**Hand-over after the visit to the drone training school**

The school teaches people to build, wire and tune first-person-view quadcopters, and mends its own craft. It wants a bare 3-inch quadcopter frame, 250 a year. Its staff fit their own motors, boards, camera and battery.

Most frames stay on a hold-down stand, where trainees run the motors to full throttle. Those that go on to free flight may cost more, provided every fitted part swaps straight over.

What they need:

- Propellers are 76.2 mm across and must touch nothing fixed. With them turning, the craft stays within 210 × 190 mm in plan. The bare frame is at most 40 mm tall.
- Bare frame with hardware: under 50 g.
- Each motor pulls up to 3 N. A 100 g battery is strapped on top and may load the frame with 6 N.
- Motors: up to 18 mm across, four M2 holes on a 9 mm circle, with a 5 mm clear hole for the shaft end.
- Boards: 20 × 20 mm hole pattern, M2. A two-board stack goes in the middle, with at least two more board places elsewhere.
- Camera: 19 mm square, one M2 screw in each side, up to 7 mm behind its front face. It tilts from level to 45° up.
- Trainees chafe wires. On the stand, a bare motor wire lying along an arm must not short to it.
- Arms get broken. Replacing one must not scrap the rest of the frame, and should take under 20 minutes with hand tools.

They will pay about 60 dollars a frame and 10 dollars for a spare arm.

Our side is the usual small model-craft workshop: lathe, mills and routers, laser cutter, a small moulding press, and printers that run rigid plastics only. Outside firms do castings, sheet metal, springs, plating, anodising and fasteners.

## Design

## What the stand and the propellers demand

Three newtons up at each of four motors is the working load, with 6 N of battery on top. I take the frame as held down at its middle. Knocks are worse but have no figure. Everything must fit round four 76.2 mm discs, a 19 mm camera that tilts, and boards on a 20 mm square.

I measure x to the right, y toward the tail, from the middle of the four motors.

## Placing four discs round a narrow body

The motors sit on a 148 mm diagonal with the legs 40° off the x axis, at x ±56.7, y ±47.6. Spacing is 113.4 mm across and 95.1 mm lengthwise, so the discs sweep 190 × 171 mm. Neighbouring discs clear each other by 95.1 − 76.2 = 18.9 mm.

The tight places are at the nose. In plan, a disc passes 2.1 mm from the top plate's front corner, 2.6 mm from a camera mount and 3.8 mm from a front standoff.

| Question | Chosen | Alternative | Why it loses |
|---|---|---|---|
| Motor layout | 40° legs, 148 mm diagonal | Square layout, same diagonal | The disc overlaps the camera mount by 0.9 mm |
| | | Square layout at the 190 mm limit | 161 mm diagonal; the longer legs are about a quarter less stiff |
| Arms | Two V-shaped pieces, front and rear | One four-legged piece | One broken leg scraps all four |
| | | Four single arms | Two screws each to stop turning: eight instead of four |
| Stand-frame sheet | Phenolic laminate | Carbon fibre laminate | Dearer, and it conducts |
| | | Aluminium, same sections | 30 g × 2.8/1.35 + 13 g = 75 g; limit 50 g |

## Two boomerangs that share four screws

Each boomerang is 3 mm thick with 12 mm legs. The two butt at y = 0 on top of a 2 mm bottom plate. The four M2 × 20 screws that carry the middle boards also clamp the arms, two per boomerang.

Leg stress is highest beside the screw hole, where about 13 mm of width remains: 3 N × 60 mm / (13 × 3²/6) = 9 MPa, before the hole's local effect.

At the seam, thrust presses the butt faces together while the plate below pulls. This works only if the seam is shut, so the boomerangs are pushed together within the play of their 2.1 mm holes before the nuts are tightened. With an open seam, the plate's two strips beside the 16 mm centre hole, 6.6 × 2 mm each, would carry it all if the top plate gave no help: 6 N × 47.6 mm / 8.8 mm³ = 32 MPa.

Each motor pad has a 5 mm shaft hole and all four M2 holes on the 9 mm circle. With three, one of the motor's screws would have no place. Guard points reach 11.4 mm from the motor axis, beyond the 9 mm radius of the largest motor.

## Stand frames and flight frames

Price and chafed wires decide the sheet for the stand frames. Phenolic laminate is cheap, insulates, and routs with ordinary carbide cutters.

It is also soft. With a modulus near 7 GPa, a leg gives 3 × 7000 × 27 / 60³ = 2.6 N/mm, so full thrust lifts its end by 1.1 mm. With a motor on, I estimate that it rings near 75 Hz and breaks at about 39 N. That serves a hold-down stand but not free flight.

Frames that fly are therefore cut from 3K carbon fibre epoxy laminate to the same outlines and thicknesses, and every fitted part transfers. I estimate 19 N/mm and 200 Hz for that leg. The frame then weighs about 30 × 1.55/1.35 + 13 = 47 g.

## Height set by a tilting camera

The camera's front corner lies √(9.5² + 7²) = 11.8 mm from its screws. With the screws half way up, 20 mm standoffs leave only 10 mm, so the camera would touch after about 4° of tilt. The 25 mm standoffs leave 12.5 mm.

Total height is 2 mm of screw head, 2 mm of plate, 25 mm, 2 mm of plate and 1.65 mm of button head: 32.7 mm.

The camera hangs between two soft mounts, each with two closed rings on a front standoff. The 4.8 mm rings stretch over the 5 mm standoff and grip it. Each mount swivels until the camera is screwed in, which locks both. The top plate is notched back to y −36.8, well behind the lens's 45° sight line.

## Boards, battery and wires

The centre screws stand 12.8 mm above their nuts for the main stack. Slots give three more board places: one at the rear of the bottom plate, and one each at the centre and rear of the top plate.

With the battery's 6 N at mid-span, the top plate sees 6 × 93.5/4 = 140 N mm on the 11.2 mm left beside its openings, or 19 MPa. Edge notches keep straps and ties from sliding. Motor wires are taped along the legs, and the battery lead and aerials are tied at two tail slots.

## How each piece is made

| Piece | Count | Material | Process | What the process asks |
|---|---|---|---|---|
| Boomerang | 2 | Phenolic laminate, 3 mm | Drilled and routed | Holes and seam cut from one zero |
| Bottom plate | 1 | Phenolic laminate, 2 mm | Drilled and routed | 2.1 mm slots, for a 2 mm cutter |
| Top plate | 1 | Phenolic laminate, 2 mm | Drilled and routed | 1 mm radius at notch roots |
| Standoff | 4 | Aluminium 6061-T6 | Turned, knurled, anodised | Bar at its finished 5 mm |
| Camera mount | 2 | TPU | Moulded | 1° draft; side pins core the rings |
| M3 × 8 button screw | 8 | Steel | Bought | |
| M2 × 20 cap screw, lock nut | 4 + 4 | Steel | Bought | |

At 250 frames a year, routing needs no tool for the plates or arms. The mounts do need one. Our printers run no soft plastic, so the mounts are moulded, and one shape turned over serves both sides to keep it to a single tool.

## Building it and changing an arm

1. Push the four M2 screws up through the bottom plate.
2. Drop on both boomerangs, close the seam and tighten the nuts.
3. Screw on the standoffs from below with removable thread locker.
4. Push a camera mount down each front standoff.
5. Fit motors, boards and camera.
6. Lay on the top plate and drive its four screws, with the same thread locker.

To change a boomerang, take off the top plate and any boards above the arm, undo two nuts, lift the boomerang out and move its two motors across.

## Check against the visit note

The model that follows still lacks the mount stop asked for below, and it can't be released until that is made.

- **Plan with propellers:** met, 190 × 171 mm within 210 × 190 mm.
- **Propeller clearance:** met with the camera fitted, 2.1 mm in plan at the closest place. Missed without it: a mount's ear can swing out 13.5 mm from the standoff's axis, and the disc begins at 6.3 mm. Each mount needs a stop against turning outward, to be worked out together with its mould.
- **Height:** met, 32.7 mm of the 40 mm allowed.
- **Mass:** met, 43 g against 50 g; the carbon version is estimated at 47 g, too near the limit to call met, so a set must be weighed before release.
- **Thrust and battery load:** met for a steady load, as nominal stresses are 9 MPa in a leg and 19 MPa in the top plate, against the 120 MPa or so behind the 39 N estimate. Full-throttle running is to be tested.
- **Motors:** met for size, shaft hole and all four screws.
- **Boards:** met, the middle stack and three more places.
- **Camera tilt, 0 to 45°:** met, with 0.5 mm between the front corner and the plate after the mount's 0.2 mm play, for a camera that reaches no more than 7.8 mm behind its screws: √(9.5² + 7.8²) = 12.3 mm. A longer one would touch the bottom plate, so the school must tell us the length of its cameras.
- **Chafed wire on an arm:** met by the stand frame. Carbon conducts, so a flight frame needs insulated wires and broken edges.
- **Arm change:** the rest of the frame is kept, but the other leg of that boomerang is lost; whether the school accepts that is still to be asked. The 20 minutes are to be tested.
- **Parts swap to the flight version:** met, since all holes and thicknesses are the same.
- **Price:** not costed; the frame has to be priced against 60 dollars and a spare boomerang against 10 before release. Phenolic sheet, untooled plates and the split arms serve it. The mounts work against it, at an estimated 7 dollars each with their tool, against under 2 dollars if printed elsewhere.

Two weak spots remain. The phenolic frame must not be released for free flight. Its arms also fit a flight frame, and in dark sheet they could pass for carbon, so all phenolic pieces are cut from natural brown sheet, easily told from black carbon. A blow that bends the arms downward opens the seam, and then the two 6.6 mm strips and the top plate carry it. The strips alone would break at about 120 × 8.8 / 47.6 = 22 N, before a leg does, so the top plate's share must be worked out before release, and the hub strengthened if the plates still break first.

design.py (build123d, millimetres) builds the pieces and their assembly, and ends with product, the parts list, where each made piece names the folder of its shop programs. Its other words: bodies: what moves as one, the first standing still; joints: a tree, each at 0 in the pose drawn; holds_by: the pair that keeps a setting, or hand, or load; order: each copy with the way it comes from, and how far; show: about six seconds of the product at work; carries: the load of its use; yearly: how many are made in a year; spec: the ratings, loads, sizes and flows of such a product.

FILE: design.py
"""3-inch FPV quadcopter frame kit: two boomerang arms on a bottom plate, a top plate on four standoffs, a camera mount."""

from math import cos, hypot, radians, sin, tan

from build123d import *


# Sheet
FLIGHT_SHEET = "3K carbon fibre epoxy laminate"  # the sections are sized for it, and frames that fly must be cut from it
LAMINATE = "phenolic laminate"
ARM_T = 3
PLATE_T = 2
M2_HOLE = 2.1
M3_HOLE = 3.2
LEAD_IN = 0.3  # chamfer on the side from which a screw enters

# Boomerang: x right, y toward the tail, origin in the middle of the four motors
# The front and the rear one butt at y = 0, and are pushed together within the play of their screw holes before the nuts are tightened.
# Thrust and landings then press the butt faces together while the bottom plate pulls, so the hub bends as one section of both sheets.
MOTOR_DIAGONAL = 148
LEG_ANGLE = 40  # from the x axis
LEG_W = 12
ARM_WAIST_R = 9.5
ARM_CROTCH_R = 22
CENTRE_HOLE = 16
PAD_HALF = 10.3  # motor axis to the tips of the guard points
PAD_CORNER = 5  # half the width of a scallop
END_SCALLOP_R = 8.5
SIDE_SCALLOP_R = 7
INNER_FLARE_START = 9  # starts so far short of the motor axis
OUTER_FLARE_START = 15
MOTOR_PCD = 9  # motor face of the 11xx class: M2 on a 9 mm circle
MOTOR_HOLE_ANGLES = (45, 135, -45, -135)  # from the leg
SHAFT_HOLE = 5

# Top and bottom plate
BOARD_PITCH = 20  # board face: 20 x 20 mm, M2
FRONT_POST = (12.5, -43)
REAR_POST = (6.5, 50.5)
TAIL_Y = 54.2
HORN, HORN_R = (5.2, 55.9), 2
SHOULDER, SHOULDER_R = (12.4, 50), 3
TAIL_SIDE_R = 16
HIP, HIP_R = (15.9, 21), 15
TOP_WAIST_Y, TOP_WAIST_R = -6.5, 140
BOTTOM_WAIST_Y, BOTTOM_WAIST_R = -16, 60  # ahead of the hub: the bottom plate is as wide as the boomerangs under their seam
SIDE_ANGLE = 6.5  # the sides flare toward the nose
TOP_LOBE_R = 4.2
VIEW_ANGLE, VIEW_R = 36, 5.5  # half angle and root of the notch above the camera
BOTTOM_LOBE_Y, BOTTOM_LOBE_R = -42.5, 6.2
CHIN_ANGLE = 22  # where the bottom lobes turn into the hollow between them
WINDOW = 12
FRONT_WINDOW_Y, REAR_WINDOW_Y = -24, 32
TIE_SLOT, TIE_SLOT_LENGTH = (3, 44.4), 6.6
NOTCH_START, NOTCH_PITCH = 24, 4  # strap notches, counted from the middle toward each end
FRONT_NOTCHES, REAR_NOTCHES = 4, 3
NOTCH_DEPTH = 1.6  # to the point of the 90 degree vee
NOTCH_ROOT_R, NOTCH_CREST_R = 1, 0.5

# Standoff
STANDOFF_ALLOY = "aluminium 6061-T6"
POST_D, POST_L = 5, 25
POST_THREAD, POST_PITCH = 3, 0.5
POST_THREAD_L = 7.5  # full thread; a screw enters 6, and 6.5 at most
POST_TAP_L = POST_THREAD_L + 3 * POST_PITCH  # to the tip of the tap's lead
POST_DRILL_L = POST_TAP_L + 3 * POST_PITCH
POST_DRILL = POST_THREAD - POST_PITCH
DRILL_POINT = 118
POST_CHAMFER = 0.3
POST_MOUTH = 3.4  # lead-in of the thread
POST_LAND = 4  # plain at each end, where the mount's rings sit; between the lands a fine diamond knurl is rolled, and drawn plain

# Camera mount
ELASTOMER = "TPU"  # 95 Shore A; moulded, since the shop's printer takes no TPU
MOUNT_DRAFT = 1  # each way from the ear's outer face
CAMERA_W, CAMERA_NOSE = 19, 7  # micro FPV camera: 19 mm square, one M2 hole in each side, up to 7 behind its front face
CAMERA_SWEEP_R = hypot(CAMERA_W / 2, CAMERA_NOSE) + 0.4  # room for its corners as it tilts from 0 to 45 degrees
MOUNT_PLAY = 0.2  # to each plate
MOUNT_L = POST_L - 2 * MOUNT_PLAY
RING_D, RING_L = 7.4, 3.5
RING_BORE = POST_D - 0.2  # the closed rings stretch by this much over the standoff, and grip
SCOOP_BACK, SCOOP_R = 3, 3  # between the rings the ear stands so far behind the standoff's axis, and blends into them
EAR_T = FRONT_POST[0] - CAMERA_W / 2
EAR_HOLE = 2.2  # clearance hole for M2
EAR_REACH = 7.5  # standoff axis to camera screw: tilted 45 degrees, the lens passes the top plate's notch
EAR_R = 6  # of the nose round the camera screw
EAR_SLOPE = 40  # of the ear's edges, from upright

# Bought hardware
BUTTON_D, BUTTON_H, BUTTON_L, BUTTON_KEY = 5.7, 1.65, 8, 2
CAP_D, CAP_H, CAP_L, CAP_KEY = 3.8, 2, 20, 1.5
BUTTON_RIM, BUTTON_CROWN_D, BUTTON_DOME_R = 0.25, 2.6, 3.2
SOCKET_DEPTH, END_BREAK = 1.1, 0.3
STACK_THREAD = 2
NUT_AF, NUT_H, NUT_COLLAR_D, NUT_TOTAL_H = 4, 1.6, 3.8, 2.2  # nylon insert

# Heights: the frame stands on the heads of the stack screws
BOTTOM_Z = CAP_H
DECK_Z = BOTTOM_Z + PLATE_T
ARM_TOP_Z = DECK_Z + ARM_T
MID_Z = DECK_Z + POST_L / 2
TOP_Z = DECK_Z + POST_L
ROOF_Z = TOP_Z + PLATE_T


def polar(radius, angle):
    return Vector(radius * cos(radians(angle)), radius * sin(radians(angle)))


def pair(x, y):
    return [(-x, y), (x, y)]


POSTS = pair(*FRONT_POST) + pair(*REAR_POST)
ARM_SCREWS = pair(BOARD_PITCH / 2, BOARD_PITCH / 2)
STACK_SCREWS = pair(BOARD_PITCH / 2, -BOARD_PITCH / 2) + ARM_SCREWS
MOTOR = polar(MOTOR_DIAGONAL / 2, LEG_ANGLE)
MOTORS = pair(MOTOR.X, MOTOR.Y)
MOTOR_SCREWS = [p for a in MOTOR_HOLE_ANGLES for p in pair(*tuple(MOTOR + polar(MOTOR_PCD / 2, LEG_ANGLE + a))[:2])]
CENTRE_SLOTS = pair(BOARD_PITCH / 2, 0)
REAR_SLOTS = pair(BOARD_PITCH / 2, REAR_WINDOW_Y)
BOTTOM_WINDOWS = [(0, FRONT_WINDOW_Y), (0, REAR_WINDOW_Y)]
TOP_WINDOWS = [(0, FRONT_WINDOW_Y), (0, 0), (0, REAR_WINDOW_Y)]
BOARD_SLOT_LENGTH = BOARD_PITCH + M2_HOLE
TIE_SLOTS = pair(*TIE_SLOT)


def corners(sketch, *points):
    """The sketch's vertices at these points and at their mirror images."""
    spots = [Vector(p) for point in points for p in pair(*tuple(point)[:2])]
    return [v for v in sketch.vertices() if any((Vector(v) - s).length < 0.01 for s in spots)]


def side_x(y):
    """Half width of a plate along its straight flanks."""
    if y > HIP[1]:
        return HIP[0] + (SHOULDER[0] - HIP[0]) * (y - HIP[1]) / (SHOULDER[1] - HIP[1])
    return FRONT_POST[0] + TOP_LOBE_R / cos(radians(SIDE_ANGLE)) - (y - FRONT_POST[1]) * tan(radians(SIDE_ANGLE))


def leg_profile():
    """One leg along x, with its motor pad: three guard points and two scallops."""
    reach, half = MOTOR_DIAGONAL / 2, LEG_W / 2
    inner_start, outer_start = (reach - INNER_FLARE_START, half), (reach - OUTER_FLARE_START, -half)
    inner_point = [(reach + PAD_CORNER, PAD_HALF), (reach + PAD_HALF, PAD_CORNER)]
    outer_point = [(reach + PAD_HALF, -PAD_CORNER), (reach + PAD_CORNER, -PAD_HALF)]
    spur = (reach - PAD_CORNER, -PAD_HALF)
    with BuildSketch() as leg:
        with BuildLine():
            Polyline(outer_start, (0, -half), (0, half), inner_start)
            TangentArc(inner_start, inner_point[0], tangent=(1, 0))
            Line(*inner_point)
            RadiusArc(inner_point[1], outer_point[0], -END_SCALLOP_R)
            Line(*outer_point)
            RadiusArc(outer_point[1], spur, -SIDE_SCALLOP_R)
            TangentArc(outer_start, spur, tangent=(1, 0))
        make_face()
    return leg.sketch


def boomerang_outline():
    """Half of the cross that the four legs form."""
    leg = leg_profile()
    with BuildSketch() as outline:
        add(leg, rotation=LEG_ANGLE)
        mirror(about=Plane.YZ)
        mirror(about=Plane.XZ)
        fillet(corners(outline, (LEG_W / 2 / sin(radians(LEG_ANGLE)), 0)), ARM_WAIST_R)
        fillet(corners(outline, (0, LEG_W / 2 / cos(radians(LEG_ANGLE)))), ARM_CROTCH_R)
        Circle(CENTRE_HOLE / 2, mode=Mode.SUBTRACT)
        Rectangle(MOTOR_DIAGONAL, MOTOR_DIAGONAL, align=(Align.CENTER, Align.MAX), mode=Mode.SUBTRACT)
    return outline.sketch


def plate_outline(top):
    """Tail and hips are common to both plates; the top one has a narrower waist, and a deep notch above the camera."""
    waist_y, waist_r = (TOP_WAIST_Y, TOP_WAIST_R) if top else (BOTTOM_WAIST_Y, BOTTOM_WAIST_R)
    waist = (side_x(waist_y), waist_y)
    if top:
        centre, radius, turn = Vector(FRONT_POST), TOP_LOBE_R, 180 - VIEW_ANGLE
    else:
        radius, turn = BOTTOM_LOBE_R, 90 + CHIN_ANGLE
        centre = Vector(side_x(BOTTOM_LOBE_Y) - radius / cos(radians(SIDE_ANGLE)), BOTTOM_LOBE_Y)
    lobe_start, lobe_end = centre + polar(radius, SIDE_ANGLE), centre + polar(radius, -turn)
    with BuildSketch() as outline:
        with BuildLine():
            TangentArc((0, TAIL_Y), HORN, tangent=(1, 0))
            RadiusArc(HORN, SHOULDER, TAIL_SIDE_R)
            Polyline(SHOULDER, HIP, waist, lobe_start)
            ThreePointArc(lobe_start, centre + polar(radius, -90), lobe_end)
            if top:
                nose = (0, lobe_end.Y + lobe_end.X / tan(radians(VIEW_ANGLE)))
                Line(lobe_end, nose)
            else:
                nose = (0, lobe_end.Y + lobe_end.X * tan(radians(CHIN_ANGLE / 2)))
                TangentArc(nose, lobe_end, tangent=(1, 0))
            mirror(about=Plane.YZ)
        make_face()
        for point, blend in ((HORN, HORN_R), (SHOULDER, SHOULDER_R), (HIP, HIP_R), (waist, waist_r)):
            fillet(corners(outline, point), blend)
        if top:
            fillet(corners(outline, nose), VIEW_R)
    return outline.sketch


def notched_outline(top):
    """The plate's outline with the notches that keep straps and ties from sliding."""
    plain = plate_outline(top)
    stations = [way * (NOTCH_START + k * NOTCH_PITCH) for way, count in ((-1, FRONT_NOTCHES), (1, REAR_NOTCHES)) for k in range(count)]
    roots = [(side_x(y) - NOTCH_DEPTH, y) for y in stations]
    with BuildSketch() as outline:
        add(plain)
        with Locations([p for x, y in roots for p in pair(x + NOTCH_PITCH / 2, y)]):
            RegularPolygon(NOTCH_PITCH / 2, 4, mode=Mode.SUBTRACT)
        kept = corners(outline, *plain.vertices(), *roots)
        fillet([v for v in outline.vertices() if v not in kept], NOTCH_CREST_R)
        fillet(corners(outline, *roots), NOTCH_ROOT_R)
    return outline.sketch


def screw_holes(points, diameter, z):
    """Through holes with a lead-in on the face at height z: the underside if that is 0."""
    with Locations([Location((x, y, z), (0 if z else 180, 0, 0)) for x, y in points]):
        CounterSinkHole(diameter / 2, diameter / 2 + LEAD_IN, counter_sink_angle=90)


def make_boomerang():
    outline = boomerang_outline()
    with BuildPart() as arm:
        extrude(outline, ARM_T, dir=(0, 0, 1))
        with Locations(MOTORS):
            Hole(SHAFT_HOLE / 2)
        screw_holes(MOTOR_SCREWS + ARM_SCREWS, M2_HOLE, 0)
    return arm.part


def make_bottom_plate():
    outline = notched_outline(top=False)
    with BuildPart() as plate:
        with BuildSketch():
            add(outline)
            Circle(CENTRE_HOLE / 2, mode=Mode.SUBTRACT)
            with Locations(BOTTOM_WINDOWS):
                Circle(WINDOW / 2, mode=Mode.SUBTRACT)
            with Locations(REAR_SLOTS):
                SlotOverall(BOARD_SLOT_LENGTH, M2_HOLE, rotation=90, mode=Mode.SUBTRACT)
        extrude(amount=PLATE_T)
        screw_holes(STACK_SCREWS, M2_HOLE, 0)
        screw_holes(POSTS, M3_HOLE, 0)
    return plate.part


def make_top_plate():
    outline = notched_outline(top=True)
    with BuildPart() as plate:
        with BuildSketch():
            add(outline)
            with Locations(TOP_WINDOWS):
                Circle(WINDOW / 2, mode=Mode.SUBTRACT)
            with Locations(CENTRE_SLOTS + REAR_SLOTS):
                SlotOverall(BOARD_SLOT_LENGTH, M2_HOLE, rotation=90, mode=Mode.SUBTRACT)
            with Locations(TIE_SLOTS):
                SlotOverall(TIE_SLOT_LENGTH, M2_HOLE, rotation=90, mode=Mode.SUBTRACT)
        extrude(amount=PLATE_T)
        screw_holes(POSTS, M3_HOLE, PLATE_T)
    return plate.part


def make_standoff():
    """Round spacer, tapped M3 at both ends."""
    point = POST_DRILL / 2 / tan(radians(DRILL_POINT / 2))
    with BuildPart() as post:
        with BuildSketch(Plane.XZ):
            Polygon((POST_MOUTH / 2, 0), (POST_D / 2 - POST_CHAMFER, 0), (POST_D / 2, POST_CHAMFER),
                    (POST_D / 2, POST_L / 2), (0, POST_L / 2), (0, POST_DRILL_L + point), (POST_DRILL / 2, POST_DRILL_L),
                    (POST_DRILL / 2, POST_TAP_L), (POST_THREAD / 2, POST_TAP_L), (POST_THREAD / 2, (POST_MOUTH - POST_THREAD) / 2), align=None)
        revolve(axis=Axis.Z)
        mirror(about=Plane.XY.offset(POST_L / 2))
    return post.part


def make_camera_mount():
    """Two closed rings that stretch over a front standoff, with an ear for the camera's side screw. Turned over, it serves the other side."""
    half, tip, gap = MOUNT_L / 2, EAR_REACH + EAR_R, MOUNT_L - 2 * RING_L
    rim = Vector(EAR_REACH, 0) + polar(EAR_R, EAR_SLOPE)
    root = (rim.X - (half - rim.Y) * tan(radians(EAR_SLOPE)), half)
    with BuildPart() as mount:
        with BuildSketch(Plane.YZ):  # the side view, drafted both ways
            with BuildLine():
                Polyline((-RING_D, 0), (-RING_D, half), root, rim)
                RadiusArc(rim, (tip, 0), EAR_R)
                mirror(about=Plane.XZ)
            make_face()
        extrude(amount=RING_D, both=True, taper=MOUNT_DRAFT)
        with BuildSketch():  # the plan: ring and ear
            Circle(RING_D / 2)
            Rectangle(EAR_T, MOUNT_L, align=(Align.MAX, Align.MIN))
        extrude(amount=MOUNT_L, both=True, mode=Mode.INTERSECT)
        with BuildSketch(Plane.YZ):  # the scoop between the rings
            with Locations((SCOOP_BACK, 0)):
                RectangleRounded(2 * RING_D, gap, SCOOP_R, align=(Align.MAX, Align.CENTER))
        extrude(amount=-RING_D, taper=-MOUNT_DRAFT, mode=Mode.SUBTRACT)
        with BuildSketch(Plane.YZ):  # outside the ear only the rings stand
            Rectangle(2 * RING_D, gap)
        extrude(amount=RING_D, taper=-MOUNT_DRAFT, mode=Mode.SUBTRACT)
        with Locations(Location((0, 0, half)), Location((0, 0, -half), (180, 0, 0))):
            CounterSinkHole(RING_BORE / 2, RING_BORE / 2 + LEAD_IN, half, 90)
        with BuildSketch(Plane.YZ.offset(-EAR_T)):  # the rings are flush with the ear wherever the camera swings past
            with Locations((EAR_REACH, 0)):
                Circle(CAMERA_SWEEP_R)
        extrude(amount=-RING_D / 2, mode=Mode.SUBTRACT)
        with Locations(Plane.YZ * Location((EAR_REACH, 0))):
            Hole(EAR_HOLE / 2)
    return mount.part


def key_socket(across_flats, z):
    with BuildSketch(Plane.XY.offset(z)) as socket:
        RegularPolygon(across_flats / 2, 6, major_radius=False)
    extrude(socket.sketch, -SOCKET_DEPTH, mode=Mode.SUBTRACT)


def make_button_screw():
    """ISO 7380 M3 x 8."""
    rim, crown, tip = (BUTTON_D / 2, BUTTON_RIM), (BUTTON_CROWN_D / 2, BUTTON_H), END_BREAK
    with BuildPart() as screw:
        with BuildSketch(Plane.XZ):
            with BuildLine():
                Polyline(crown, (0, BUTTON_H), (0, -BUTTON_L), (POST_THREAD / 2 - tip, -BUTTON_L), (POST_THREAD / 2, tip - BUTTON_L),
                         (POST_THREAD / 2, 0), (BUTTON_D / 2, 0), rim)
                RadiusArc(crown, rim, BUTTON_DOME_R)
            make_face()
        revolve(axis=Axis.Z)
        key_socket(BUTTON_KEY, BUTTON_H)
    return screw.part


def make_stack_screw():
    """ISO 4762 M2 x 20."""
    with BuildPart() as screw:
        Cylinder(CAP_D / 2, CAP_H, align=(Align.CENTER, Align.CENTER, Align.MIN))
        Cylinder(STACK_THREAD / 2, CAP_L, align=(Align.CENTER, Align.CENTER, Align.MAX))
        ends = screw.edges().filter_by(GeomType.CIRCLE).sort_by(Axis.Z)
        chamfer([ends[0], ends[-1]], END_BREAK)
        key_socket(CAP_KEY, CAP_H)
    return screw.part


def make_lock_nut():
    """ISO 10511 M2."""
    with BuildPart() as nut:
        with BuildSketch():
            RegularPolygon(NUT_AF / 2, 6, major_radius=False)
        extrude(amount=NUT_H)
        Cylinder(NUT_COLLAR_D / 2, NUT_TOTAL_H, align=(Align.CENTER, Align.CENTER, Align.MIN))
        fillet(nut.edges().sort_by(Axis.Z)[-1], END_BREAK)
        Hole(STACK_THREAD / 2)
    return nut.part


if __name__ == "__main__":
    boomerang, standoff, mount = make_boomerang(), make_standoff(), make_camera_mount()
    button, stack_screw, nut = make_button_screw(), make_stack_screw(), make_lock_nut()
    assembly = Compound(children=[
        Location((0, 0, BOTTOM_Z)) * make_bottom_plate(),  # Bottom plate-1
        Location((0, 0, DECK_Z), (0, 0, 180)) * boomerang,  # Boomerang-1
        Location((0, 0, DECK_Z)) * boomerang,  # Boomerang-2
        *[Location((x, y, BOTTOM_Z), (180, 0, 0)) * stack_screw for x, y in STACK_SCREWS],  # Stack screw
        *[Location((x, y, ARM_TOP_Z)) * nut for x, y in STACK_SCREWS],  # Lock nut
        *[Location((x, y, DECK_Z)) * standoff for x, y in POSTS],  # Standoff
        *[Location((x, y, BOTTOM_Z), (180, 0, 0)) * button for x, y in POSTS],  # Button screw
        Location((*POSTS[0], MID_Z), (0, 180, 0)) * mount,  # Camera mount-1
        Location((*POSTS[1], MID_Z)) * mount,  # Camera mount-2
        Location((0, 0, TOP_Z)) * make_top_plate(),  # Top plate-1
        *[Location((x, y, ROOF_Z)) * button for x, y in POSTS],  # Button screw
    ])


def copies(name, first, last):
    return [f"{name}-{k}" for k in range(first, last + 1)]


UP, DOWN = [0, 0, 1], [0, 0, -1]
NATURAL_BROWN = "#8a5a34 plastic"  # phenolic pieces must be easily told from the black carbon of flight frames
THRUST = 3  # newtons at each pad: a 1404 motor on 4 cells at full throttle
BATTERY_LOAD = 6  # newtons: a 100 g pack at the 6 g of a full-throttle climb

# The kit is sold bare: the buyer adds motors, boards, camera and battery, so it has no drives and no cables.
# The rotor axes are the four motor seats, and the camera tilts on its own screws in the two ear holes.
product = {
    "name": "3-inch FPV quadcopter frame",
    "yearly": 250,
    "pieces": {
        "Bottom plate": {"folder": "bottom_plate", "material": LAMINATE, "finish": NATURAL_BROWN},
        "Top plate": {"folder": "top_plate", "material": LAMINATE, "finish": NATURAL_BROWN},
        "Boomerang": {"folder": "boomerang", "material": LAMINATE, "finish": NATURAL_BROWN},
        "Standoff": {"folder": "standoff", "material": STANDOFF_ALLOY, "finish": "black anodised",
                     "threads": [{"male": False, "d": POST_THREAD, "pitch": POST_PITCH, "from": [0, 0, a], "to": [0, 0, b]}
                                 for a, b in ((0, POST_THREAD_L), (POST_L, POST_L - POST_THREAD_L))]},
        "Camera mount": {"folder": "camera_mount", "material": ELASTOMER, "finish": "black plastic"},
        "Button screw": {"bought": f"ISO7380 M{POST_THREAD}x{BUTTON_L}", "finish": "#77736a steel"},
        "Stack screw": {"bought": f"ISO4762 M{STACK_THREAD}x{CAP_L}", "finish": "blackened steel"},
        "Lock nut": {"bought": f"ISO10511 M{STACK_THREAD}", "finish": "blackened steel"},
    },
    "bodies": {"frame": ["Bottom plate-1"], "left mount": ["Camera mount-1"], "right mount": ["Camera mount-2"]},
    "joints": [
        {"name": "left swivel", "type": "hinge", "on": "frame", "moves": "left mount", "at": [*POSTS[0], MID_Z], "axis": UP,
         "holds_by": ["Camera mount-1", "Standoff-1"]},
        {"name": "right swivel", "type": "hinge", "on": "frame", "moves": "right mount", "at": [*POSTS[1], MID_Z], "axis": DOWN,
         "holds_by": ["Camera mount-2", "Standoff-2"]},
    ],
    "order": [
        {"put": ["Bottom plate-1"]},
        {"put": copies("Stack screw", 1, 4), "from": DOWN, "travel": 25},
        {"put": ["Boomerang-2"], "from": UP, "travel": 25},
        {"put": ["Boomerang-1"], "from": UP, "travel": 25},
        {"put": copies("Lock nut", 1, 4), "from": UP, "travel": 20},
        {"put": copies("Standoff", 1, 4), "from": UP, "travel": 25},
        {"put": copies("Button screw", 1, 4), "from": DOWN, "travel": 10},
        {"put": copies("Camera mount", 1, 2), "from": UP, "travel": 30},
        {"put": ["Top plate-1"], "from": UP, "travel": 10},
        {"put": copies("Button screw", 5, 8), "from": UP, "travel": 10},
    ],
    "show": [
        {"move": {"left swivel": 180, "right swivel": 180}, "seconds": 3},
        {"move": {"left swivel": 0, "right swivel": 0}, "seconds": 3},
    ],
    "carries": [{"on": ["Top plate-1"], "newtons": BATTERY_LOAD}],
    "spec": {
        "grams": 43,
        "size": [136, 117, 33],
        # Each motor seat has all four holes of its circle
        "mates": [["Bottom plate-1", f"holes {BOARD_PITCH}"], ["Boomerang-1", f"PCD {MOTOR_PCD}"], ["Boomerang-2", f"PCD {MOTOR_PCD}"]],
        "loads": [{"on": f"Boomerang-{k}", "newtons": THRUST, "way": UP, "at": [x, way * y, ARM_TOP_Z]}
                  for k, way in ((1, -1), (2, 1)) for x, y in MOTORS],
    },
}
